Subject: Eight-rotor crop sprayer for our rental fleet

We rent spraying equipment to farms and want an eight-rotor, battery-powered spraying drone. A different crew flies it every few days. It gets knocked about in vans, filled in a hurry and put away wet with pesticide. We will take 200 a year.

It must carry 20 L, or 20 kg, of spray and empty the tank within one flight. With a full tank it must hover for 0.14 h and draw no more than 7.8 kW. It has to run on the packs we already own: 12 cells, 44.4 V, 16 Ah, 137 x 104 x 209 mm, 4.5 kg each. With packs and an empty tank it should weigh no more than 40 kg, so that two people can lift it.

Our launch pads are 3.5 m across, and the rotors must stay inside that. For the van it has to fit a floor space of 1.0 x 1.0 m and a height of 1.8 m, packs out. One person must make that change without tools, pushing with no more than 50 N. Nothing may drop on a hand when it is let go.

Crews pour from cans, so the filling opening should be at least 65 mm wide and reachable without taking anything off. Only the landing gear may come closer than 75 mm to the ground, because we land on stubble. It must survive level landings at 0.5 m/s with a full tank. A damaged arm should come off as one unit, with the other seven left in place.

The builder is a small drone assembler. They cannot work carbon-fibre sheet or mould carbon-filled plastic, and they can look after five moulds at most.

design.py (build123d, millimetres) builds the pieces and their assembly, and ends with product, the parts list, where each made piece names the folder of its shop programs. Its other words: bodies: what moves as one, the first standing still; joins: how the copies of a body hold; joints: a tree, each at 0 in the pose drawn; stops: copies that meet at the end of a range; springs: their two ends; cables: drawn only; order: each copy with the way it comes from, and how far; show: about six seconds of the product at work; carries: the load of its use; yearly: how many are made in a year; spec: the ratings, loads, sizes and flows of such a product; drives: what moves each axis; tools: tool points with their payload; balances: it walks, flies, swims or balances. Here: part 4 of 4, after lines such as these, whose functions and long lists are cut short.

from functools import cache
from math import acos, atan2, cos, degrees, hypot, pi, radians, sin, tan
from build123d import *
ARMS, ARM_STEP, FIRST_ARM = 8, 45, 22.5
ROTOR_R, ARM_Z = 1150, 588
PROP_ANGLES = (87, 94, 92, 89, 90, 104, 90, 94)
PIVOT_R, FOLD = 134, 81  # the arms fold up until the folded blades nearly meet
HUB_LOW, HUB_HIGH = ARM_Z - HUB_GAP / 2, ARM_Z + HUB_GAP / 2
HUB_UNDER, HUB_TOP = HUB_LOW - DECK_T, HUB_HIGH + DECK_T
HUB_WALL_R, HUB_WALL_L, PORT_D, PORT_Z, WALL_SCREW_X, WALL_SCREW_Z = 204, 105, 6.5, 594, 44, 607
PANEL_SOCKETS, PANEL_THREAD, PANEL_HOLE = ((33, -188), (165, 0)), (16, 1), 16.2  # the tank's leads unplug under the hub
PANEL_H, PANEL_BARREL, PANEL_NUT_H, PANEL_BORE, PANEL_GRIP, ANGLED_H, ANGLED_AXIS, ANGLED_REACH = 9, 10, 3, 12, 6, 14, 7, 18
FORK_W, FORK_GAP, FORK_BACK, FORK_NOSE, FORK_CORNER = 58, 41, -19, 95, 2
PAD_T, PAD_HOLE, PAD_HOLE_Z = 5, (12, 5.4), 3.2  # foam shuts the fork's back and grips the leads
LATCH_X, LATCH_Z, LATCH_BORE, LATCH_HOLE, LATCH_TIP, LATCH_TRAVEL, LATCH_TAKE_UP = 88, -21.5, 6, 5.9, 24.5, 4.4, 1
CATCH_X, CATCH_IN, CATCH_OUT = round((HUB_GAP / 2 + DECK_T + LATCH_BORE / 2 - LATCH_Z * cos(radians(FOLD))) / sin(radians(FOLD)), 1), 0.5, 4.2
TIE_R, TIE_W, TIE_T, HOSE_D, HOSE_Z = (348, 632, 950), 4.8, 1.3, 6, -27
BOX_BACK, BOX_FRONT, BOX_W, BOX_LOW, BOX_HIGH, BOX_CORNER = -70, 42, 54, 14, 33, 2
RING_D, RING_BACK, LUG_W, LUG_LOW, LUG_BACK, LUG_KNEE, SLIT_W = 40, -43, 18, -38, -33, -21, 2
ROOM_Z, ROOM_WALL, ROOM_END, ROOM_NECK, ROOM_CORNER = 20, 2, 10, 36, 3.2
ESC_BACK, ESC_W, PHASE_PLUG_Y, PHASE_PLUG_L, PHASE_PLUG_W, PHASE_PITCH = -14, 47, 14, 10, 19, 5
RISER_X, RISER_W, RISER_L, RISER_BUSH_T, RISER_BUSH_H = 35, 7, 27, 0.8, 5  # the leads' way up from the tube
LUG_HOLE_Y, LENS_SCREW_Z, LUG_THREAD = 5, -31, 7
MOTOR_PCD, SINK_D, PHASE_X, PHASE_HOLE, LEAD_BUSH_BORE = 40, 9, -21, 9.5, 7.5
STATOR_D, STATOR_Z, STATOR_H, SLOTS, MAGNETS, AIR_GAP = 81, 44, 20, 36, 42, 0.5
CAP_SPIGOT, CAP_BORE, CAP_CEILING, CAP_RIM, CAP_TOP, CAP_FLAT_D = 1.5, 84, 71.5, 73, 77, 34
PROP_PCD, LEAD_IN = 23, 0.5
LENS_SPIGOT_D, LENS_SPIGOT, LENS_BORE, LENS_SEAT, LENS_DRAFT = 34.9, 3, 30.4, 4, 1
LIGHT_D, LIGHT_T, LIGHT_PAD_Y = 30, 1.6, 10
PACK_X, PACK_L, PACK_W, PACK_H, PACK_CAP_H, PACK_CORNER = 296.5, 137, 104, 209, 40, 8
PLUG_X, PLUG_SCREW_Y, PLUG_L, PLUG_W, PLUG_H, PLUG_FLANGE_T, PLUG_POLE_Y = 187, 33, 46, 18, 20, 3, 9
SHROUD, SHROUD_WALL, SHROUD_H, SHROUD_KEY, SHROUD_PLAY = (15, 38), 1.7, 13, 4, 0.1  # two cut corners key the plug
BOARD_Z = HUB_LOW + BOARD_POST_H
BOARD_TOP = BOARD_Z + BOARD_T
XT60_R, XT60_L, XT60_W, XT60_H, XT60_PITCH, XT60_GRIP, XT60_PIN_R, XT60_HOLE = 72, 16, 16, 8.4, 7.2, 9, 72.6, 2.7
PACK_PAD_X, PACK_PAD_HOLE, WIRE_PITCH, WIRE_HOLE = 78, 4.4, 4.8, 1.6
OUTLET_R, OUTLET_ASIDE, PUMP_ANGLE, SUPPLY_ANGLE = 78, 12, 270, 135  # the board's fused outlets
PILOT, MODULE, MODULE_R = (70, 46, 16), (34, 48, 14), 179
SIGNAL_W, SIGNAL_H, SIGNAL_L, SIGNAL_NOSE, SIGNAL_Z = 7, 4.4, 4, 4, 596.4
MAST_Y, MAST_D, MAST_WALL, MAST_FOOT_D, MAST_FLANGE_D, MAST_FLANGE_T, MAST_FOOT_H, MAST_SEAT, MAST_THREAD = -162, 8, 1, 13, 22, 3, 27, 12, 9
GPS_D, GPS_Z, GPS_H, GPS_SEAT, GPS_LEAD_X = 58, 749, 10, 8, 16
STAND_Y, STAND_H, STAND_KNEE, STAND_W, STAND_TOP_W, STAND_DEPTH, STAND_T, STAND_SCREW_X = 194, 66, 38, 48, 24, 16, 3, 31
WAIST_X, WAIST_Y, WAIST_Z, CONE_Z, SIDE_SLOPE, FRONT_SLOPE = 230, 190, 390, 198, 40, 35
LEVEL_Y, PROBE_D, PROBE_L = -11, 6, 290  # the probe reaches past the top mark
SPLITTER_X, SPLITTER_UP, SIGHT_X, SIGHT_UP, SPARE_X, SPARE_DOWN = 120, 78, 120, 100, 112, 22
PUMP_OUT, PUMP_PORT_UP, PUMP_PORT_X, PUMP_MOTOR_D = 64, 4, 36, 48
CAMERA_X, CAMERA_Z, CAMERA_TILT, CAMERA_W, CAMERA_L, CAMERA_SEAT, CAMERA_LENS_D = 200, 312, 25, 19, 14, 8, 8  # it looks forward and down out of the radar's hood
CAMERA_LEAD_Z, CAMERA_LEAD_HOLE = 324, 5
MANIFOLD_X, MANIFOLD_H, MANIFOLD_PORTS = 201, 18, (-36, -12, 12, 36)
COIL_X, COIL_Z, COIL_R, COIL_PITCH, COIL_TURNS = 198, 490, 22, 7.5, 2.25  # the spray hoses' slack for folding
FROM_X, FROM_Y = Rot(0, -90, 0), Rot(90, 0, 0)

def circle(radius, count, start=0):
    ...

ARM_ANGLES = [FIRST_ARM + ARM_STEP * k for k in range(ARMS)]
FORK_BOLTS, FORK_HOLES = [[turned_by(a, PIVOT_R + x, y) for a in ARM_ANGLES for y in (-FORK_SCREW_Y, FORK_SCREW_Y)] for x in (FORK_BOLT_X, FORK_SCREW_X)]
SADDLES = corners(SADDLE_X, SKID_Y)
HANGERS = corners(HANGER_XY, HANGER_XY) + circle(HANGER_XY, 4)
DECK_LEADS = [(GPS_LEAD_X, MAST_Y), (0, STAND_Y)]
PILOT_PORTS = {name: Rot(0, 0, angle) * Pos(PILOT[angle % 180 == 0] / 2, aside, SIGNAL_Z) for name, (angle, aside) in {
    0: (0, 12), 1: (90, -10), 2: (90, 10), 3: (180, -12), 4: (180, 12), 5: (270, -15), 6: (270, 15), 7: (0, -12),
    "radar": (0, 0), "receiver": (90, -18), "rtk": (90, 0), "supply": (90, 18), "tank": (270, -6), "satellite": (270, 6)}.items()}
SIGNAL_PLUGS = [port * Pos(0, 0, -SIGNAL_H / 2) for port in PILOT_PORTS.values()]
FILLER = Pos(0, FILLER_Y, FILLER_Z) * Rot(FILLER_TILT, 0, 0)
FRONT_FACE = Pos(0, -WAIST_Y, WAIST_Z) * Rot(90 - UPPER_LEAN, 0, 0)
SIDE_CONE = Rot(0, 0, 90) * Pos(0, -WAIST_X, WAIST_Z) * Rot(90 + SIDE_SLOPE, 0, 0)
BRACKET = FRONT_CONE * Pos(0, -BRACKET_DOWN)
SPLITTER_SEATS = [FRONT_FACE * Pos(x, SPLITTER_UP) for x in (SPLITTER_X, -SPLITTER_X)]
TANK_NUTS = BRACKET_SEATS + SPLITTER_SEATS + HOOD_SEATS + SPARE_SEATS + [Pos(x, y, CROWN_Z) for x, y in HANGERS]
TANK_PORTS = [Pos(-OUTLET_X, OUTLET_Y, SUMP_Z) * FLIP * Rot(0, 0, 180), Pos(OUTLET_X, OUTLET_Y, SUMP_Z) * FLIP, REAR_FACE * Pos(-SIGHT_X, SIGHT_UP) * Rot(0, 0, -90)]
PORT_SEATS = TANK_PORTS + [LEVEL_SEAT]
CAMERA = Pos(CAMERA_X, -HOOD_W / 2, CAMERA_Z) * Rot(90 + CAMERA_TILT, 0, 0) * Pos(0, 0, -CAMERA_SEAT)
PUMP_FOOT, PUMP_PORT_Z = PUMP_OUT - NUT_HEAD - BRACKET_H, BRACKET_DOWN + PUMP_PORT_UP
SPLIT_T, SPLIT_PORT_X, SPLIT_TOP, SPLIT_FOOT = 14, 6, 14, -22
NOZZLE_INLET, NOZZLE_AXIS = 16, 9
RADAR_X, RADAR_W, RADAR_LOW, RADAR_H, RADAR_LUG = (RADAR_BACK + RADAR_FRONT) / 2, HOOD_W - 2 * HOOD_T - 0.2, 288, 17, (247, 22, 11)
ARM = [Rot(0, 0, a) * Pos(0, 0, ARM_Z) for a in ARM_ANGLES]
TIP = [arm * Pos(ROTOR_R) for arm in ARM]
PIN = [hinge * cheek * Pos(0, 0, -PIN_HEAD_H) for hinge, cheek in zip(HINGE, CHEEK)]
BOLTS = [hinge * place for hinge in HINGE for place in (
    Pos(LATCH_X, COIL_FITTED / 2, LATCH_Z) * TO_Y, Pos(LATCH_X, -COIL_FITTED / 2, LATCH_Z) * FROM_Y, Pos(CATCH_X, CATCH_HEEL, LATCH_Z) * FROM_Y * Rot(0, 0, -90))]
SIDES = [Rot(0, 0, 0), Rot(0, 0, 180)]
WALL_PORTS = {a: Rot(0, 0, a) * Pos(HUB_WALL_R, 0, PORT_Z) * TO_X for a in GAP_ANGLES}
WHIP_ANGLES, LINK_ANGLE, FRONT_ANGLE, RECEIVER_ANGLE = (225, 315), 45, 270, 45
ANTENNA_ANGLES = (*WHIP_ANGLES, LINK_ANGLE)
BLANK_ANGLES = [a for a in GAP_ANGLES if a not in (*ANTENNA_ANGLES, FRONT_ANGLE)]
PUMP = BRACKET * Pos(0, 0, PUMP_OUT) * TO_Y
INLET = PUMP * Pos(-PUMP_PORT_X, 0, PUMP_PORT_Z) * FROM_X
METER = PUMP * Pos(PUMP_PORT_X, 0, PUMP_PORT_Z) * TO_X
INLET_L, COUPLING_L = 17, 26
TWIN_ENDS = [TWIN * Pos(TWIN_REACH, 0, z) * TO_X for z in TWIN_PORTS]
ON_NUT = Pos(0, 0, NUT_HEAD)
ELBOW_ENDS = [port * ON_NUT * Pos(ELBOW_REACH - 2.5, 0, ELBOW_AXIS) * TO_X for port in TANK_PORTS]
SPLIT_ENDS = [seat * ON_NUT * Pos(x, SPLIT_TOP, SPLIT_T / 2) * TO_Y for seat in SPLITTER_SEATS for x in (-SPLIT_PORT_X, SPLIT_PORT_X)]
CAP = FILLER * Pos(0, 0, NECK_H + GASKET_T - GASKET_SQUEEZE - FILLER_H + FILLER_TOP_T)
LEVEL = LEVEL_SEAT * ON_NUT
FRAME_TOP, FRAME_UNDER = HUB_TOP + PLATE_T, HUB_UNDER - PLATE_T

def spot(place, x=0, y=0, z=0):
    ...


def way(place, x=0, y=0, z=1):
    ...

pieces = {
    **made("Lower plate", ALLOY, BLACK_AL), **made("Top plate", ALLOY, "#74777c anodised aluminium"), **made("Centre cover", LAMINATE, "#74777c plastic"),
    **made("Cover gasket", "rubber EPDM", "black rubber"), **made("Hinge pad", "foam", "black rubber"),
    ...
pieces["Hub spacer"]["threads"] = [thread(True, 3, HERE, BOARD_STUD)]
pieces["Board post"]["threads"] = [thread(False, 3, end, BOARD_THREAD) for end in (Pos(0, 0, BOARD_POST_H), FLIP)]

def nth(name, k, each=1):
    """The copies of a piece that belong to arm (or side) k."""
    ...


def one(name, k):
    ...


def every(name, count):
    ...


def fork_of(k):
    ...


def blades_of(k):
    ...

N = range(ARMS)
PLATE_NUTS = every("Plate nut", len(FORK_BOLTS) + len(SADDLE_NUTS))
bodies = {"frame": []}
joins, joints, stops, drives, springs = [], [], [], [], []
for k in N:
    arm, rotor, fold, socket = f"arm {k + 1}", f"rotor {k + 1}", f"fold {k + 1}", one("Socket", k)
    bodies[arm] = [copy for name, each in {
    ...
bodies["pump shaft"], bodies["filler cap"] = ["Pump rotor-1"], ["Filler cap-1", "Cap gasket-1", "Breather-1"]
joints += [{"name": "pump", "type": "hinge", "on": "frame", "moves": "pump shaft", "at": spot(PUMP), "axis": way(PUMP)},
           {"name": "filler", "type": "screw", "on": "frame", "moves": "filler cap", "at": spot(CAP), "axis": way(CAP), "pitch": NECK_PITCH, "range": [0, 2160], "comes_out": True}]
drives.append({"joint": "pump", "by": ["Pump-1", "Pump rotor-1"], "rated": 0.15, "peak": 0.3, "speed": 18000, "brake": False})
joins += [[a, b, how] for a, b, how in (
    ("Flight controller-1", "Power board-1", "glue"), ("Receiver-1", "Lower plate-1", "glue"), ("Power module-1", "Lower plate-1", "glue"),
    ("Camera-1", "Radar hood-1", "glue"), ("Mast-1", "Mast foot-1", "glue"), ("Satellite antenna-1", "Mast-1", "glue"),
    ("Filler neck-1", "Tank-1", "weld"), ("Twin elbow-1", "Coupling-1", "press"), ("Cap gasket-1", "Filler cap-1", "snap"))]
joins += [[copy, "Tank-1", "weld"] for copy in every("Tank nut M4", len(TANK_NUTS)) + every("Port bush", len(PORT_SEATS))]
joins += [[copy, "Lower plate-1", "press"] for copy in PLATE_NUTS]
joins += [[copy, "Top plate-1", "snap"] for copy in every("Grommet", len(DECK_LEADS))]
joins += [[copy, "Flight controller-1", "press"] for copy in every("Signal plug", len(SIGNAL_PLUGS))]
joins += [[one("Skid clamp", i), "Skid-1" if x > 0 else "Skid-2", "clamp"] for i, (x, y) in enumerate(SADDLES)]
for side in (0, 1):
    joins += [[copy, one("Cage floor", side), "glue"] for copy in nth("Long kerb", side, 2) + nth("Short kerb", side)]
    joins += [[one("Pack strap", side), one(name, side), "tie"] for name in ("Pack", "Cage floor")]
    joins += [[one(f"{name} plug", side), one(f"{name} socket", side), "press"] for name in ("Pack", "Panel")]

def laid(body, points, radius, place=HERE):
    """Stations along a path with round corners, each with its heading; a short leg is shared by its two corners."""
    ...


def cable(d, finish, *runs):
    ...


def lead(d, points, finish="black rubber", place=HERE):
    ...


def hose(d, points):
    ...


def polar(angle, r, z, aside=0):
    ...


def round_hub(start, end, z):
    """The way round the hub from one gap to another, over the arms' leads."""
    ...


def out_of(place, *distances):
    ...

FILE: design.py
def to_pilot(port, straight=8):
    """The last leg into a plug of the flight controller."""
    return [tuple(spot(PILOT_PORTS[port], x)) for x in (SIGNAL_L + straight, SIGNAL_L)]


def mirrored(points, side):
    return [(side * x, y, z) for x, y, z in points]


# Rails. 44.4 V: two 12-cell packs in parallel, each by an 8 AWG pair, plug and socket to the power board; 175 A in hover, 460 A for seconds.
#   Each motor: XT60 (60 A), 12 AWG pair through the hinge and tube, 80 A speed controller, MR60 plug, three phase leads; 22 A in hover, 58 A peak.
#   Each speed controller takes its throttle lead from the flight controller and gives 5 V, 60 mA to its tip light.
#   Each pack has its own protection board; as is usual on multirotors, no fuse lies between it and the motors.
#   Pump: fused 5 A outlet of the power board; its throttle lead comes from the flight controller. Power module: fused 2 A outlet.
# 5 V, 3 A: power module to flight controller, which feeds and reads receiver, satellite and RTK antennas, radar, flow meter and level probe,
#   and does not arm with more than 20 L aboard; the receiver takes the camera and three antennas.
#   Pump, flow meter and probe share the front panel plug, radar and camera the right one.
#   No brakes, encoders or stop button: the radio stops the motors, or the flight controller if the radio fails on the ground; the two pack plugs isolate.
BEND, HOSE_BEND, RED, HOSE = 4.4, 160, "red rubber", "#f2f2ee plastic"
WIRE_Z = BOARD_TOP + XT60_H / 2 - ARM_Z
MODULE_TOP, PANEL_TOP, PANEL_OUT = HUB_LOW + MODULE[2], HUB_LOW + PANEL_H, HUB_LOW - PANEL_BARREL - ANGLED_AXIS
cables = []
for k, angle in enumerate(ARM_ANGLES):
    arm, riser, terminals = f"arm {k + 1}", ROTOR_R + RISER_X, ROOM_Z + 7
    plug, pad = XT60_R + XT60_L + XT60_GRIP, PIVOT_R + FORK_BACK + 1
    in_tube = lambda y, end_y: laid(arm, [(PIVOT_R + 12, y, 5.8), (PIVOT_R + 150, y, 5.8), (ROTOR_R - 150, end_y, -5), (riser, end_y, -5), (riser, end_y, terminals)], 18, ARM[k])
    for side, colour in ((1, RED), (-1, "black rubber")):
        y = side * XT60_PITCH / 2
        cables.append(cable(4, colour, laid("frame", [(plug, y, WIRE_Z), (plug + 6, y, WIRE_Z), (pad, y, 4.2)], 18, ARM[k]), in_tube(y, side * 5)))
        cables.append(cable(1.2, colour, laid(arm, [(RISER_X, side * LIGHT_PAD_Y, terminals), (RISER_X, side * LIGHT_PAD_Y, 0), (BOX_FRONT + LENS_SEAT - LIGHT_T, side * LIGHT_PAD_Y, 0)], 5, TIP[k])))
    throttle = [*to_pilot(k)[::-1], polar(angle, 70, SIGNAL_Z), polar(angle, plug + 1, SIGNAL_Z), polar(angle, plug + 11, ARM_Z + PAD_HOLE_Z), polar(angle, pad, ARM_Z + PAD_HOLE_Z)]
    cables.append(cable(2, "white rubber", laid("frame", throttle, 9), in_tube(0, 0)))
    for i, (x, y) in enumerate(circle(2, 3, 90)):  # the phase leads lie in a loop, which lets the lid lift by 50 mm to reach their plug
        z, back, end = ROOM_Z + XT60_H / 2, -53 - 4 * i, PHASE_PLUG_Y + (i - 1) * PHASE_PITCH
        loop = [(PHASE_X + x, y, STATOR_Z), (PHASE_X + x, y, z), (-36 + 5 * i, -12 - 4 * i, z), (back, -12 - 4 * i, z), (back, end, z), (ESC_BACK - PHASE_PLUG_L, end, z)]
        cables.append(cable(3, "black rubber", laid(arm, loop, 10, TIP[k])))

for place in SIDES:
    for pole, colour in ((1, RED), (-1, "black rubber")):
        y, lying = pole * PLUG_POLE_Y, BOARD_TOP + 3.2
        cables.append(lead(6.4, [(PLUG_X, y, HUB_HIGH - PLUG_FLANGE_T), (PLUG_X, y, lying), (PACK_PAD_X, y, lying)], colour, place))
        plug_top, pack, up, down, tip = HUB_HIGH + SHROUD_H + PLUG_H, PACK_X - PACK_L / 2, 34 - pole * 4, pole * 4 - 28, (150 + pole * 2.5, 728 - pole * 3)
        cables.append(lead(6.4, [(pack, up, 684), (200, up, 684), (tip[0], up, tip[1]), (tip[0], down, tip[1]), (PLUG_X, y, 666), (PLUG_X, y, plug_top)], place=place))

for aside, colour in ((OUTLET_ASIDE - WIRE_PITCH / 2, RED), (OUTLET_ASIDE + WIRE_PITCH / 2, "black rubber")):
    cables.append(lead(1.6, [polar(SUPPLY_ANGLE, OUTLET_R, BOARD_Z, aside), polar(SUPPLY_ANGLE, OUTLET_R, 570, aside), polar(SUPPLY_ANGLE, 110, 570, aside - 2), polar(SUPPLY_ANGLE, MODULE_R - MODULE[0] / 2, 570, aside - 2)], colour))
(FRONT_X, FRONT_Y), (RIGHT_X, RIGHT_Y) = PANEL_SOCKETS
cables += [
    lead(2.4, [polar(SUPPLY_ANGLE, 172, MODULE_TOP, -8), polar(SUPPLY_ANGLE, 172, 600, -8), polar(SUPPLY_ANGLE, 66, 600, -8), *to_pilot("supply", 15)]),
    lead(2.4, [polar(RECEIVER_ANGLE, 168, MODULE_TOP, 8), polar(RECEIVER_ANGLE, 168, 600, 8), polar(RECEIVER_ANGLE, 66, 600, 8), *to_pilot("receiver", 15)]),
    lead(1.6, [polar(LINK_ANGLE, HUB_WALL_R - 7, PORT_Z), polar(LINK_ANGLE, 184, PORT_Z), polar(LINK_ANGLE, 184, MODULE_TOP)]),
    lead(2, [(GPS_LEAD_X, MAST_Y, GPS_Z), (GPS_LEAD_X, MAST_Y, 720), (7, MAST_Y, 675), (GPS_LEAD_X, MAST_Y, 635), (GPS_LEAD_X, MAST_Y, SIGNAL_Z), (7, -110, SIGNAL_Z), *to_pilot("satellite")]),
    lead(2, [(0, STAND_Y, HUB_TOP + STAND_H - 9), (0, STAND_Y, SIGNAL_Z), (8, 110, SIGNAL_Z), (6, 62, SIGNAL_Z), *to_pilot("rtk")]),
    lead(3.6, [(FRONT_X + 2.5, FRONT_Y, PANEL_TOP), (FRONT_X + 2.5, FRONT_Y, 602), (OUTLET_ASIDE, -135, 602), *[polar(PUMP_ANGLE, OUTLET_R, z, OUTLET_ASIDE) for z in (602, BOARD_TOP)]]),
    lead(2.8, [(FRONT_X - 2.5, FRONT_Y, PANEL_TOP), (FRONT_X - 2.5, FRONT_Y, 590), (-8, -150, 590), (-8, -110, SIGNAL_Z), *to_pilot("tank")]),
    lead(3.2, [(RIGHT_X - 2.5, RIGHT_Y, PANEL_TOP), (RIGHT_X - 2.5, RIGHT_Y, 597), (132, 0, 597), (110, 8, 597), (60, 7, 599), *to_pilot("radar", 14)]),
    lead(1.6, [(RIGHT_X + 2.5, RIGHT_Y, PANEL_TOP), (RIGHT_X + 2.5, RIGHT_Y, 611.5), *round_hub(0, RECEIVER_ANGLE, 611.5), *[polar(RECEIVER_ANGLE, 174, z, -18) for z in (611.5, MODULE_TOP)]]),
]
for start, end, z, aside in ((WHIP_ANGLES[0], RECEIVER_ANGLE, 609, 15), (WHIP_ANGLES[1], RECEIVER_ANGLE + 360, 606, -12)):
    cables.append(lead(1.6, [polar(start, HUB_WALL_R - 7, PORT_Z), polar(start, 175, PORT_Z), polar(start, 147, 603, -8), *round_hub(start, end, z), polar(end, 174, z, aside), polar(end, 174, MODULE_TOP, aside)]))


def from_the_tank(d, below, up, y):
    """A cable that climbs beside the spout to the front panel plug."""
    return lead(d, [*below, (68 + up, FRONT_Y + y - 7, 470), (68 + up, FRONT_Y + y, PANEL_OUT + up), (FRONT_X + ANGLED_REACH, FRONT_Y + y, PANEL_OUT + up)])


cables += [
    from_the_tank(3.6, [spot(PUMP, PUMP_MOTOR_D / 2, 0, -20), spot(PUMP, 62, 0, -20), spot(PUMP, 72, 24, 60), (70, -204, 435)], 1.5, -1),
    from_the_tank(1.2, [spot(PUMP, PUMP_MOTOR_D / 2, 0, -14), spot(PUMP, 58, 0, -14), spot(PUMP, 68, 22, 60), (70, -199, 435)], 1.9, 2.2),
    from_the_tank(2.4, [spot(PUMP, PUMP_PORT_X + 20, 0, PUMP_PORT_Z + 15), spot(PUMP, PUMP_PORT_X + 20, 0, PUMP_PORT_Z + 28), (66, -228, 395), (66, -200, 440)], -1, 2),
    from_the_tank(1.6, [spot(LEVEL, 0, 6, 9), spot(LEVEL, 10, 44, 9), (45, -135, 240), (58, -203, 365), (64, -208, 435)], -2.4, -1.5),
    lead(3.2, [(RADAR_LUG[0] - 9, RADAR_LUG[1] / 2, 299), (RADAR_LUG[0] - 9, 52, 299), (236, 105, 370), (236, 112, 415), (228, 84, 458), (169, 56, 460), (RIGHT_X + 2, 42, PANEL_OUT),
               (RIGHT_X + 2, ANGLED_REACH, PANEL_OUT)]),
    lead(1.6, [*out_of(CAMERA, -CAMERA_L, -CAMERA_L - 6), (CAMERA_X, 52, CAMERA_LEAD_Z), (233, 107, 372), (234, 116, 415), (229, 88, 458), (168, 60, 460), (RIGHT_X + 1, 45.5, PANEL_OUT + 3),
               (RIGHT_X + 1, ANGLED_REACH, PANEL_OUT + 3)]),
    hose(8, [*out_of(ELBOW_ENDS[0], 2.5, 70), (-168, -45, 175), (-198, -125, 250), (-172, -205, 326), *out_of(INLET, INLET_L + 50, INLET_L)]),
    hose(8, [*out_of(ELBOW_ENDS[1], 2.5, 90), (200, 55, 210), (195, 150, 295), *out_of(ELBOW_ENDS[2], 135, 2.5)]),  # sight tube; freed at its top and lowered, it drains the tank
]
SPLIT_FEET = [seat * ON_NUT * Pos(0, SPLIT_FOOT, SPLIT_T / 2) * FROM_Y for seat in SPLITTER_SEATS]
cables += [hose(8, [*out_of(TWIN_ENDS[1], 2.5, 22), *out_of(SPLIT_FEET[0], 38, 0)]),
           hose(8, [*out_of(TWIN_ENDS[0], 2.5, 44), (0, -208, 384), (-SPLITTER_X, -204, 395), *out_of(SPLIT_FEET[1], 0)])]


def coil(side, y):
    """From a manifold's port down into a coiled length, which ends at its lowest point, heading outward."""
    stations = [["frame", [side * MANIFOLD_X, y, FRAME_UNDER - MANIFOLD_H], [0, 0, -1]]]
    for angle in range(0, round(360 * COIL_TURNS), 45):
        c, s = cos(radians(angle)), sin(radians(angle))
        at = (side * (COIL_X - COIL_R * c), y + COIL_PITCH * angle / 360, COIL_Z - COIL_R * s)
        stations.append(["frame", [round(v, 2) for v in at], [round(v, 4) for v in Vector(side * s, COIL_PITCH / (2 * pi * COIL_R), -c).normalized()]])
    return stations


def spray_hose(k, points, start=()):
    tied = [(TIE_R[0] - 15, 0, HOSE_Z), (TIE_R[-1] + 20, 0, HOSE_Z), (ROTOR_R - 50, LUG_HOLE_Y, LUG_LOW - NOZZLE_AXIS), (ROTOR_R - NOZZLE_INLET, LUG_HOLE_Y, LUG_LOW - NOZZLE_AXIS)]
    return cable(HOSE_D, HOSE, start, laid("frame", points, HOSE_BEND), laid(f"arm {k + 1}", tied, 100, ARM[k]))


def coiled_hose(k, side, port, turn_x, *onward):
    y, z = port + COIL_PITCH * COIL_TURNS, COIL_Z - COIL_R
    return spray_hose(k, mirrored([(COIL_X, y, z), (turn_x, y, z), *onward], side), coil(side, port))


for side, (front, near, far, rear), (inner, outer) in ((1, (6, 7, 0, 1), SPLIT_ENDS[:2]), (-1, (5, 4, 3, 2), SPLIT_ENDS[:1:-1])):
    feed, *ports = MANIFOLD_PORTS
    cables += [
        lead(HOSE_D, [*out_of(outer, 2.5, 38), *mirrored([(165, -198, 520), (230, -198, 495), (232, -105, 470), (MANIFOLD_X, feed, 475), (MANIFOLD_X, feed, FRAME_UNDER - MANIFOLD_H)], side)], HOSE),
        spray_hose(front, [*out_of(inner, 2.5, 48), *mirrored([(120, -290, 528), (128, -290, 440), (112, -215, 440), (92, -222, 540), (105, -255, 558)], side)]),
        coiled_hose(near, side, ports[0], 240, (250, -85, 470)),
        coiled_hose(far, side, ports[1], 252, (256, 88, 470)),
        coiled_hose(rear, side, ports[2], 236, (240, 150, 470), (214, 204, 470), (120, 208, 490), (105, 250, 550)),
    ]


# Order of assembly; leads are drawn in with each arm and plugged before the deck goes on, and have no steps of their own

def put(copies, direction=None, travel=60, **more):
    return {"put": [copies] if isinstance(copies, str) else copies, **({"from": list(direction), "travel": travel} if direction else {}), **more}


def group(name, *steps):
    return {"group": name, "steps": list(steps)}


def each_along(name, places, travel=40, first=0):
    """One step a copy, each along the z of its place."""
    return [put(one(name, first + i), way(place), travel) for i, place in enumerate(places)]


ABOVE, BELOW = (0, 0, 1), (0, 0, -1)
order = []
for k in N:
    n, out, inward, across, back = k + 1, way(ARM[k], 1, 0, 0), way(ARM[k], -1, 0, 0), way(ARM[k], 0, 1, 0), way(ARM[k], 0, -1, 0)
    bearing = lambda i: [nth(name, k, 2)[i] for name in ("Bearing outer ring", "Bearing inner ring")]
    bushes, rings, coils, pins, screws, spacers = (nth(name, k, 2) for name in ("Pivot bush", "Friction ring", "Latch spring", "Latch pin", "Tube screw", "Bearing spacer"))
    bolts, discs = nth("Latch bolt", k, 3), nth("Blade spring", k, 4)
    pinch = {copy: way(BOLTS[3 * k + i], z=-LATCH_TRAVEL) for i in (0, 1) for copy in (bolts[i], pins[i])}
    order += [
        group(f"bell {n}", put(one("Bell cap", k)), put(one("Motor shaft", k), ABOVE), put(one("Magnet ring", k), BELOW), put(spacers[1], BELOW), put(one("Wave washer", k), BELOW)),
        group(f"motor {n}", put(one("Motor base", k)), put(bearing(0), BELOW), put(bearing(1), ABOVE), put(one("Stator", k), ABOVE), put(f"@bell {n}", ABOVE),
              put(spacers[0], BELOW), put(one("Circlip", k), BELOW), put(one("Mount lid", k), BELOW), put(nth("Motor screw", k, 4), BELOW), put(one("Lead bush", k), BELOW)),
        group(f"light {n}", put(one("Tip lens", k)), put(one("Light board", k), inward)),
        group(f"socket {n}", put(one("Socket", k)), put([bushes[0], one("Hinge spring", k)], across), put(one("Pressure plate", k), across), put(rings[0], across),
              put([bushes[1], rings[1]], back), put(one("Socket liner", k), out, 100), put(coils, back), put(bolts[0], across), put(bolts[1:], back), put(pins, out), put(one("Catch pin", k), BELOW)),
        group(f"arm {n}", put(f"@socket {n}"), put(one("Arm tube", k), out, 100), put(one("Motor mount", k), out, 120), put(screws, ABOVE), put(nth("Clamp screw", k, 3), across),
              put(one("Riser bush", k), ABOVE), put(one("Speed controller", k), ABOVE), put(one("Motor plug", k), path=[way(ARM[k], -8, 0, 0), [0, 0, 40]]), put(f"@motor {n}", ABOVE),
              put(nth("Lid screw", k, 4), BELOW, 80), put(f"@light {n}", out), put(one("Lens screw", k), out), put([one("Nozzle", k), one("Nozzle collar", k)], BELOW),
              put(fork_of(k), BELOW, 100, aside=pinch), put(one("Pivot pin", k), way(PIN[k]), 80), put(one("Hinge pad", k), inward)),
        *[group(f"blade {n}{'ab'[i]}", put(one("Blade bush", 2 * k + i)), put(copy, ABOVE)) for i, copy in enumerate(blades_of(k))],
        group(f"propeller {n}", put(one("Propeller hub", k)), put(nth("Blade sleeve", k, 2), ABOVE), put(nth("Lower blade washer", k, 2), ABOVE), put(f"@blade {n}a", ABOVE),
              put(f"@blade {n}b", ABOVE), put(nth("Upper blade washer", k, 2), ABOVE), put(discs[::2], ABOVE), put(discs[1::2], ABOVE), put(one("Propeller strap", k), ABOVE),
              put(nth("Blade screw", k, 2), ABOVE))]
for side, sign in enumerate((1, -1)):
    order.append(group(f"skid {side + 1}", put(one("Skid", side)), put([one("Skid clamp", i) for i, (x, y) in enumerate(SADDLES) if x * sign > 0], (-sign, 0, 0), 110)))
    order += [group(f"cage floor {side + 1}", put(one("Cage floor", side)), put(nth("Long kerb", side, 2) + nth("Short kerb", side), ABOVE),
                    put(nth("Lower cage post", side, 4), ABOVE, 80), put(nth("Cage floor screw", side, 4), BELOW), put(nth("Cage frame", side, 2)[0], ABOVE),
                    put(nth("Upper cage post", side, 4), ABOVE))]
for i, (a, antenna) in enumerate(zip(ANTENNA_ANGLES, every("Whip antenna", 2) + ["Link antenna-1"])):
    order.append(group(f"wall {a}", put(one("Hub wall", i)), put(antenna, way(WALL_PORTS[a])), put(one("Antenna nut", i), way(WALL_PORTS[a], z=-1))))
order.append(group("front wall", put("Front wall-1"), put(every("Wall screw", 2), (0, -1, 0)), put(every("Wall nut", 2), (0, 1, 0))))
walls = [f"@wall {a}" for a in ANTENNA_ANGLES] + ["@front wall", every("Blank wall", len(BLANK_ANGLES))]
order += [
    group("pump", put(["Pump-1", "Pump rotor-1"]), put("Inlet strainer-1", way(INLET)), put("Flow meter-1", way(METER)), put(["Coupling-1", "Coupling collar-1"], way(METER)),
          put(["Twin elbow-1", *every("Twin collar", 2)], way(METER)), put("Pump bracket-1", way(BRACKET, z=-1)), put(every("Pump screw", 4), way(BRACKET, z=-1))),
    group("cap", put("Filler cap-1"), put("Cap gasket-1", way(CAP, z=-1)), put("Breather-1", way(CAP))),
    group("tank", put("Tank-1"), put("Filler neck-1", way(FILLER)), *each_along("Tank nut M4", TANK_NUTS), *each_along("Port bush", PORT_SEATS),
          *[put([one("Elbow", i), one("Elbow collar", i)], way(port)) for i, port in enumerate(TANK_PORTS)], put("Level sensor-1", BELOW, PROBE_L + 20),
          put(every("Blanking screw", 2), way(BRACKET)), put("@pump", way(BRACKET), 100), put(every("Bracket screw", 4), way(BRACKET), 120),
          *[put([one("Splitter", i), *nth("Splitter collar", i, 2)], way(FRONT_FACE)) for i in (0, 1)], put(every("Splitter screw", 2), way(FRONT_FACE)),
          put("Radar hood-1", way(SIDE_CONE)), put(every("Hood screw", 2), way(SIDE_CONE), 90), put("Camera-1", path=[way(CAMERA, z=-CAMERA_SEAT - 1.5), [0, 12, 0], [0, 0, -70]]),
          put("Radar-1", BELOW), put("Radar screw-1", (0, 1, 0)), put("Radar screw-2", (0, -1, 0))),
    group("board", put("Power board-1"), put(every("Arm socket", ARMS), ABOVE), put("Flight controller-1", ABOVE)),
    group("deck", put("Top plate-1"), put(every("Grommet", len(DECK_LEADS)), ABOVE), put("Mast foot-1", ABOVE), put("Mast screw-1", BELOW), put("Mast-1", ABOVE), put("Satellite antenna-1", ABOVE), put("@stand", ABOVE),
          put(every("Stand screw", 2), ABOVE, 130), put(every("Stand nut", 2), BELOW)),
    group("skids", put("@skid 1"), put(every("Skid splice", 2), (-1, 0, 0), 80), put("@skid 2", (-1, 0, 0), 80)),
    put("Lower plate-1"), put(PLATE_NUTS[:len(FORK_BOLTS)], BELOW), put(PLATE_NUTS[len(FORK_BOLTS):], ABOVE),
    *[put(f"@arm {k + 1}", ABOVE, 80) for k in N], put(every("Lower fork screw", len(FORK_HOLES) - len(SADDLES)), BELOW),
    put(every("Board post", ARMS), ABOVE), put(every("Board post screw", ARMS), BELOW),
    put("@skids", BELOW), put(every("Skid screw", len(SADDLES)) + every("Pinch screw", len(SADDLES)), BELOW),
    put(every("Hub post", 4), ABOVE), put("@cage floor 1", (1, 0, 0), 120), put("@cage floor 2", (-1, 0, 0), 120), put(every("Manifold", 2), BELOW), put(every("Manifold screw", 4), BELOW),
    put(every("Tank hanger", len(HANGERS)), ABOVE, 80),
    # both kinds of socket are soldered to the board's leads on the bench, and go in with it from above
    put("@board", ABOVE), put(every("Pack socket", 2), ABOVE), put(every("Panel socket", 2), ABOVE), put(every("Panel nut", 2), BELOW), put(every("Hub spacer", ARMS), ABOVE),
    *[put(one("Arm plug", k), path=[way(ARM[k], 9, 0, 0), [0, 0, 50]]) for k in N],
    *[put(one("Signal plug", i), path=[way(plug, SIGNAL_NOSE + 1, 0, 0), [0, 0, 50]]) for i, plug in enumerate(SIGNAL_PLUGS)],
    put(["Receiver-1", "Power module-1"], ABOVE), *[put(wall, ABOVE, 70) for wall in walls],
    put("@deck", ABOVE), put(every("Upper fork screw", len(FORK_HOLES)) + every("Fork bolt", len(FORK_BOLTS)), ABOVE, 80),
    put("Cover gasket-1", ABOVE), put("Centre cover-1", ABOVE), put(every("Cover screw", ARMS), ABOVE),
    put(every("Long cage wall", 4) + every("Short cage wall", 2), ABOVE, 70), put(["Cage frame-2", "Cage frame-4"], ABOVE), put(every("Cage top screw", 8) + every("Socket screw", 4), ABOVE),
    put("@tank", BELOW, 570), put(every("Tank screw", len(HANGERS)), ABOVE, 80),
    put("Panel plug-1", path=[[0, 0, -PANEL_GRIP - LEAD_IN], [42, 0, 0], [0, -70, 0]]),
    put("Panel plug-2", path=[[0, 0, -PANEL_GRIP - LEAD_IN], [18, 0, 0], [0, 0, -70], [240, 0, 0]]),
    put(every("Hose tie", 3 * ARMS), in_place="tied"), put("@cap", way(CAP)), *[put(f"@propeller {k + 1}", ABOVE) for k in N], put(every("Propeller screw", 4 * ARMS), ABOVE),
    *[put([one("Pack", side), one("Pack handle", side)], ABOVE, 230) for side in (0, 1)], put(every("Pack strap", 2), in_place="tied"), put(every("Pack plug", 2), ABOVE),
]
order.insert(0, group("stand", put("Antenna stand-1"), put("Stub antenna-1", ABOVE), put("Antenna nut-4", BELOW, 70)))


def all_arms(joint, value):
    return {joint.format(k + 1): value(k) if callable(value) else value for k in N}


sense = lambda k: 1 if k % 2 else -1  # counter-clockwise from above on every second arm
product = {
    "name": "Eight-rotor crop sprayer, 20 L",
    "yearly": 200,
    "pieces": pieces, "bodies": bodies, "joins": joins, "joints": joints, "stops": stops, "drives": drives, "springs": springs, "cables": cables, "order": order,
    "tools": [{"on": "Tank-1", "at": [0, 0, WAIST_Z - 50], "payload_kg": 20}],
    "balances": True,
    "carries": [{"on": ["Tank-1"], "newtons": 200}],
    "show": [
        {"move": {**all_arms("rotor {}", lambda k: sense(k) * 1080 + 90 - PROP_ANGLES[k]), "pump": 2160}, "seconds": 2.4, "steady": True},
        {"move": {**all_arms("blade {}a", 90), **all_arms("blade {}b", -90), **all_arms("latch {}a", -LATCH_TRAVEL), **all_arms("latch {}b", -LATCH_TRAVEL)}, "seconds": 0.7},
        {"move": all_arms("fold {}", FOLD), "seconds": 1.2},
        {"move": all_arms("catch {}", CATCH_OUT), "seconds": 0.3},
        {"move": all_arms("catch {}", 0), "seconds": 0.3},
        {"move": all_arms("fold {}", 0), "seconds": 1},
        {"move": {joint: 0 for name in ("blade {}a", "blade {}b", "latch {}a", "latch {}b") for joint in all_arms(name, 0)}, "seconds": 0.5}],
    "spec": {
        "grams": 28500,
        "volts": 44.4, "watts": 7800, "run_hours": 0.14,
        "loads": [{"on": "Bell cap-1", "newtons": 125, "way": [0, 0, 1], "at": spot(TIP[0], z=CAP_TOP)},  # a rotor's peak thrust
                  {"in": "Tank-1", "bar": 0.05}, {"in": "Filler cap-1", "bar": 0.05}],  # the tank breathes through its cap, and bears only the liquid's weight
        "flows": [{"of": "water", "bar": 0.05, "in": spot(TANK_PORTS[0], z=-6), "out": spot(ELBOW_ENDS[0], z=-2), "bore": 5},
                  {"of": "water", "bar": 4, "in": spot(INLET, z=INLET_L - 2), "out": spot(TWIN_ENDS[1], z=-2), "bore": 5},
                  {"of": "water", "bar": 4, "in": spot(SPLIT_FEET[0], z=-2), "out": spot(SPLIT_ENDS[0], z=-2), "bore": 4}],
    },
}
